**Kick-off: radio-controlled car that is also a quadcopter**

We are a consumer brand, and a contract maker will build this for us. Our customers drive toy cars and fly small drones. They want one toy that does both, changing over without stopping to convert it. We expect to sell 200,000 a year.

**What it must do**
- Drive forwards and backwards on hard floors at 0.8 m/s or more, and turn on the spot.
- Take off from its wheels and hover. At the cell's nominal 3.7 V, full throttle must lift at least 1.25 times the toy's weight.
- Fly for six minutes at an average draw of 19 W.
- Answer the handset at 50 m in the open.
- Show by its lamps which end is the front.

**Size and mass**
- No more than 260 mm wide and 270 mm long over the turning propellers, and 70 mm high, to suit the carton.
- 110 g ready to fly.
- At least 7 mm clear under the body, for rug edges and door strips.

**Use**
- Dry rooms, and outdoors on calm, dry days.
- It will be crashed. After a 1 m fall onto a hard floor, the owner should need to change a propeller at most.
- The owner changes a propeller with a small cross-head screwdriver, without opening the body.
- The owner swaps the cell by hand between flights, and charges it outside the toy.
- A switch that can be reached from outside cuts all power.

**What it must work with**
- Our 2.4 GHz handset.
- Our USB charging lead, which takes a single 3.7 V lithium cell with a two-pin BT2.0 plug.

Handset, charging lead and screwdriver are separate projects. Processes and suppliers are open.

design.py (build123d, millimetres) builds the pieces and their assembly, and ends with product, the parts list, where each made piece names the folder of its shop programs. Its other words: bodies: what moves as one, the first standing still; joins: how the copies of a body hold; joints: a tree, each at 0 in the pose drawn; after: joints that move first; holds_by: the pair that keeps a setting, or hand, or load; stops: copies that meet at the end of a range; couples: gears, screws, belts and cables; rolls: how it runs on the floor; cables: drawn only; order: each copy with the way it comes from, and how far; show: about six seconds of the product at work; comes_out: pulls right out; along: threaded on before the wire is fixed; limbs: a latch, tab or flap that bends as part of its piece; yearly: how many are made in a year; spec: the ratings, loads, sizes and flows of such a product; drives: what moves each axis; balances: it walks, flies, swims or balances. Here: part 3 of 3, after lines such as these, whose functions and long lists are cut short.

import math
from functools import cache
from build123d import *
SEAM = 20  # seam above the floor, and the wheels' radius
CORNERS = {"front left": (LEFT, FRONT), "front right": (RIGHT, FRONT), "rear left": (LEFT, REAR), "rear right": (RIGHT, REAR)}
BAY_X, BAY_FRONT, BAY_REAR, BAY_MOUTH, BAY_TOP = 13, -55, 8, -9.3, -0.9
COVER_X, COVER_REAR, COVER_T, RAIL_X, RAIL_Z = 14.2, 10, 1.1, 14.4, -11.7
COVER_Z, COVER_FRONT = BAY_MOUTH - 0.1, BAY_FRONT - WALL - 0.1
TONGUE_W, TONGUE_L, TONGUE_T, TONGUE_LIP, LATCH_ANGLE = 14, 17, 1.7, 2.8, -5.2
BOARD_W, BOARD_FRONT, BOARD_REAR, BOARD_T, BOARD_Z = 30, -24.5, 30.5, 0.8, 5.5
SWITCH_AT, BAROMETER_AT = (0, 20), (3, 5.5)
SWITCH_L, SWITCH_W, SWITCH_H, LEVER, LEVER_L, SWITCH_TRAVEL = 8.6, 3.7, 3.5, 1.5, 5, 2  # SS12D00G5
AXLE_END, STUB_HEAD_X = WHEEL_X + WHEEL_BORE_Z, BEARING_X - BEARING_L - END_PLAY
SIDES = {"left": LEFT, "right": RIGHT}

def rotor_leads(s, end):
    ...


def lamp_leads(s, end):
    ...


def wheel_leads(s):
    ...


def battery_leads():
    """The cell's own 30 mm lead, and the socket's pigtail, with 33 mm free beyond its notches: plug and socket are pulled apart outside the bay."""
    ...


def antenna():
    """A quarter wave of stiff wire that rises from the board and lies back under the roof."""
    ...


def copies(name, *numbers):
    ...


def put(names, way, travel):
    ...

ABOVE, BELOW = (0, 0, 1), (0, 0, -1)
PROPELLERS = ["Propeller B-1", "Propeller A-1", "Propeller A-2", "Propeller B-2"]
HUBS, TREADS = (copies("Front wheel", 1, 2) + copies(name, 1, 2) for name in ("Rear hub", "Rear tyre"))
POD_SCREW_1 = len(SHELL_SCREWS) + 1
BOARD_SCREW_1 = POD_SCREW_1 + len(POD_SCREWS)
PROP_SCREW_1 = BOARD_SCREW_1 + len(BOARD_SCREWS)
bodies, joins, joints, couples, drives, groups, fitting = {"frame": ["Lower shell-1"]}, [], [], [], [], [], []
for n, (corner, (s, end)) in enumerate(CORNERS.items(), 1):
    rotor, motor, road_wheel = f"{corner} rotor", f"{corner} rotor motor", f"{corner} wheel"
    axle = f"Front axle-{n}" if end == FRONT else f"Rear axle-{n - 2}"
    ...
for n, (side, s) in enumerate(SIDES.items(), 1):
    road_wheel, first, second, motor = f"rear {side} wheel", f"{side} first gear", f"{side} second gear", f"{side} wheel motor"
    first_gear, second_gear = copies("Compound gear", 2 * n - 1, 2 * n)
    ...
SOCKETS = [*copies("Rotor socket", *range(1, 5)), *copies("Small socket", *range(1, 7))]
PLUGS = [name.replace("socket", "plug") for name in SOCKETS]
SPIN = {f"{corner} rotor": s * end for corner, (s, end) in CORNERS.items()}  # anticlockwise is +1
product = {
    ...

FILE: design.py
    "joints": joints + [
        {"name": "battery cover", "type": "slide", "on": "frame", "moves": "battery cover", "at": [0, 0, SEAM + BAY_MOUTH], "axis": [0, 1, 0], "range": [0, COVER_REAR - COVER_FRONT],
         "comes_out": True, "after": {"latch": LATCH_ANGLE}, "holds_by": ["Battery cover-1", "Lower shell-1"]},
        {"name": "switch", "type": "slide", "on": "frame", "moves": "switch", "at": [*SWITCH_AT, SEAM + BOARD_Z - SWITCH_H], "axis": [1, 0, 0],
         "range": [-SWITCH_TRAVEL, 0], "holds_by": ["Switch lever-1", "Power switch-1"]},
    ],
    "limbs": [{"name": "latch", "of": "Battery cover-1",
               "box": [[-TONGUE_W / 2 - 0.3, COVER_REAR - TONGUE_L, RAIL_Z - 1], [TONGUE_W / 2 + 0.3, COVER_REAR + TONGUE_LIP + 1, BAY_MOUTH + 2]],
               "at": [0, COVER_REAR - TONGUE_L, SEAM + COVER_Z - TONGUE_T / 2], "axis": [1, 0, 0], "range": [LATCH_ANGLE, 0]}],
    "stops": [{"joint": "switch", "at": at, "between": ["Switch lever-1", "Power switch-1"]} for at in (-SWITCH_TRAVEL, 0)]
    + [{"joint": "battery cover", "at": 0, "between": ["Battery cover-1", "Lower shell-1"]}],
    "couples": couples,
    "drives": drives,
    "balances": True,
    # It also turns, by running the rear wheels at different speeds while the front ones slide
    "rolls": {"along": [0, -1, 0], "wheels": [[f"{corner} wheel", tread] for corner, tread in zip(CORNERS, TREADS)]},
    # Supply: the cell gives 3.7 V at 4 A in a hover and 8.1 A at most, under its 10 A cut-out, through the BT2.0 plug (9 A), 22 AWG leads
    #   and the main MOSFET (15 A) to the board's two inner planes.
    # Logic: 3.0 V, 40 mA, through a small MOSFET and a regulator, for controller, radio, gyroscope with accelerometer, and barometer.
    # Rotor motors: each through a low-side MOSFET (5 A) with a freewheel diode and a 20 mOhm shunt, a JST XH plug (3 A) and a 26 AWG pair.
    #   The 0.6 Ohm winding would draw 6 A at a standstill: the controller reads each shunt at every pulse, holds the mean to 2 A,
    #   and shuts the rotors off when one has been blocked for 0.3 s.
    # Wheel motors: 0.3 A each at a standstill and 0.6 A as they are reversed, through a bridge of four MOSFETs (1.5 A), a PicoBlade plug (1 A) and a 30 AWG pair.
    #   Their shorted windings stop the car. Each bridge has a 0.22 Ohm shunt, by which the controller shuts off a motor that has stood for 1 s.
    # Lamps: 10 mA each, through a resistor and one MOSFET, a PicoBlade plug and a 30 AWG pair.
    # Stop: the power switch works the gates of the two supply MOSFETs, and so cuts all drives and the logic off the cell. There are no brakes or encoders.
    "cables": [
        *(lead for corner in CORNERS.values() for lead in rotor_leads(*corner) + lamp_leads(*corner)),
        *(lead for s in SIDES.values() for lead in wheel_leads(s)),
        *battery_leads(),
        antenna(),
    ],
    "order": [
        *groups,
        {"group": "board", "steps": [
            {"put": ["Control board-1"]}, put(SOCKETS, ABOVE, 8),
            put(["Power switch-1", "Switch lever-1"], BELOW, 8), put(["Barometer pad-1"], ABOVE, 8),
        ]},
        {"group": "battery plugs", "steps": [{"put": ["Battery socket-1"]}, put(["Battery plug-1"], (1, 0, 0), 10)]},
        {"put": ["Lower shell-1"]},
        {"put": copies("Head lamp", 1, 2), "path": [[0, 5, 0], [0, 0, 20]]},
        {"put": copies("Tail lamp", 1, 2), "path": [[0, -5, 0], [0, 0, 20]]},
        *({"put": [f"Front axle-{n}"], "path": [[-s * (AXLE_END - STUB_HEAD_X + 0.5), 0, 0], [0, 0, 20]]} for n, s in enumerate(SIDES.values(), 1)),
        *(put([f"@front {side} road wheel"], (s, 0, 0), 12) for side, s in SIDES.items()),  # an anvil backs the axle's head
        *fitting,
        *(put([f"@{corner} pod"], ABOVE, 20) for corner in CORNERS),
        put(copies("Screw", *range(POD_SCREW_1, BOARD_SCREW_1)), ABOVE, 25),
        put(["Switch knob-1"], ABOVE, 22),
        put(["@board"], ABOVE, 20),
        put(copies("Screw", *range(BOARD_SCREW_1, PROP_SCREW_1)), ABOVE, 15),
        put(PLUGS, ABOVE, 10),  # each plug comes on its leads with its motor, lamp or cell, and is listed where it is plugged in
        put(["Upper shell-1"], ABOVE, 45),
        put(copies("Screw", *range(1, POD_SCREW_1)), BELOW, 28),
        put(["Canopy-1"], ABOVE, 22),
        put(PROPELLERS, ABOVE, 15),
        put(copies("Screw", *range(PROP_SCREW_1, PROP_SCREW_1 + 4)), ABOVE, 10),
        put(["Battery-1"], BELOW, 12),
        put(["@battery plugs"], BELOW, 25),  # the socket came through the pocket's hatch with the board, and is listed where it is stowed
        put(["Battery cover-1"], (0, 1, 0), COVER_REAR - COVER_FRONT + 4),
    ],
    "show": [
        {"light": True, "seconds": 0.5},
        {"move": {"roll": 160}, "seconds": 1.5},
        {"move": {"roll": 0}, "seconds": 1.5},
        {"move": {rotor: 1440 * way for rotor, way in SPIN.items()}, "seconds": 3, "steady": True},
    ],
    "spec": {"size": [None, None, 70], "grams": 110, "volts": 3.7, "watts": 19, "run_hours": 0.1},
}
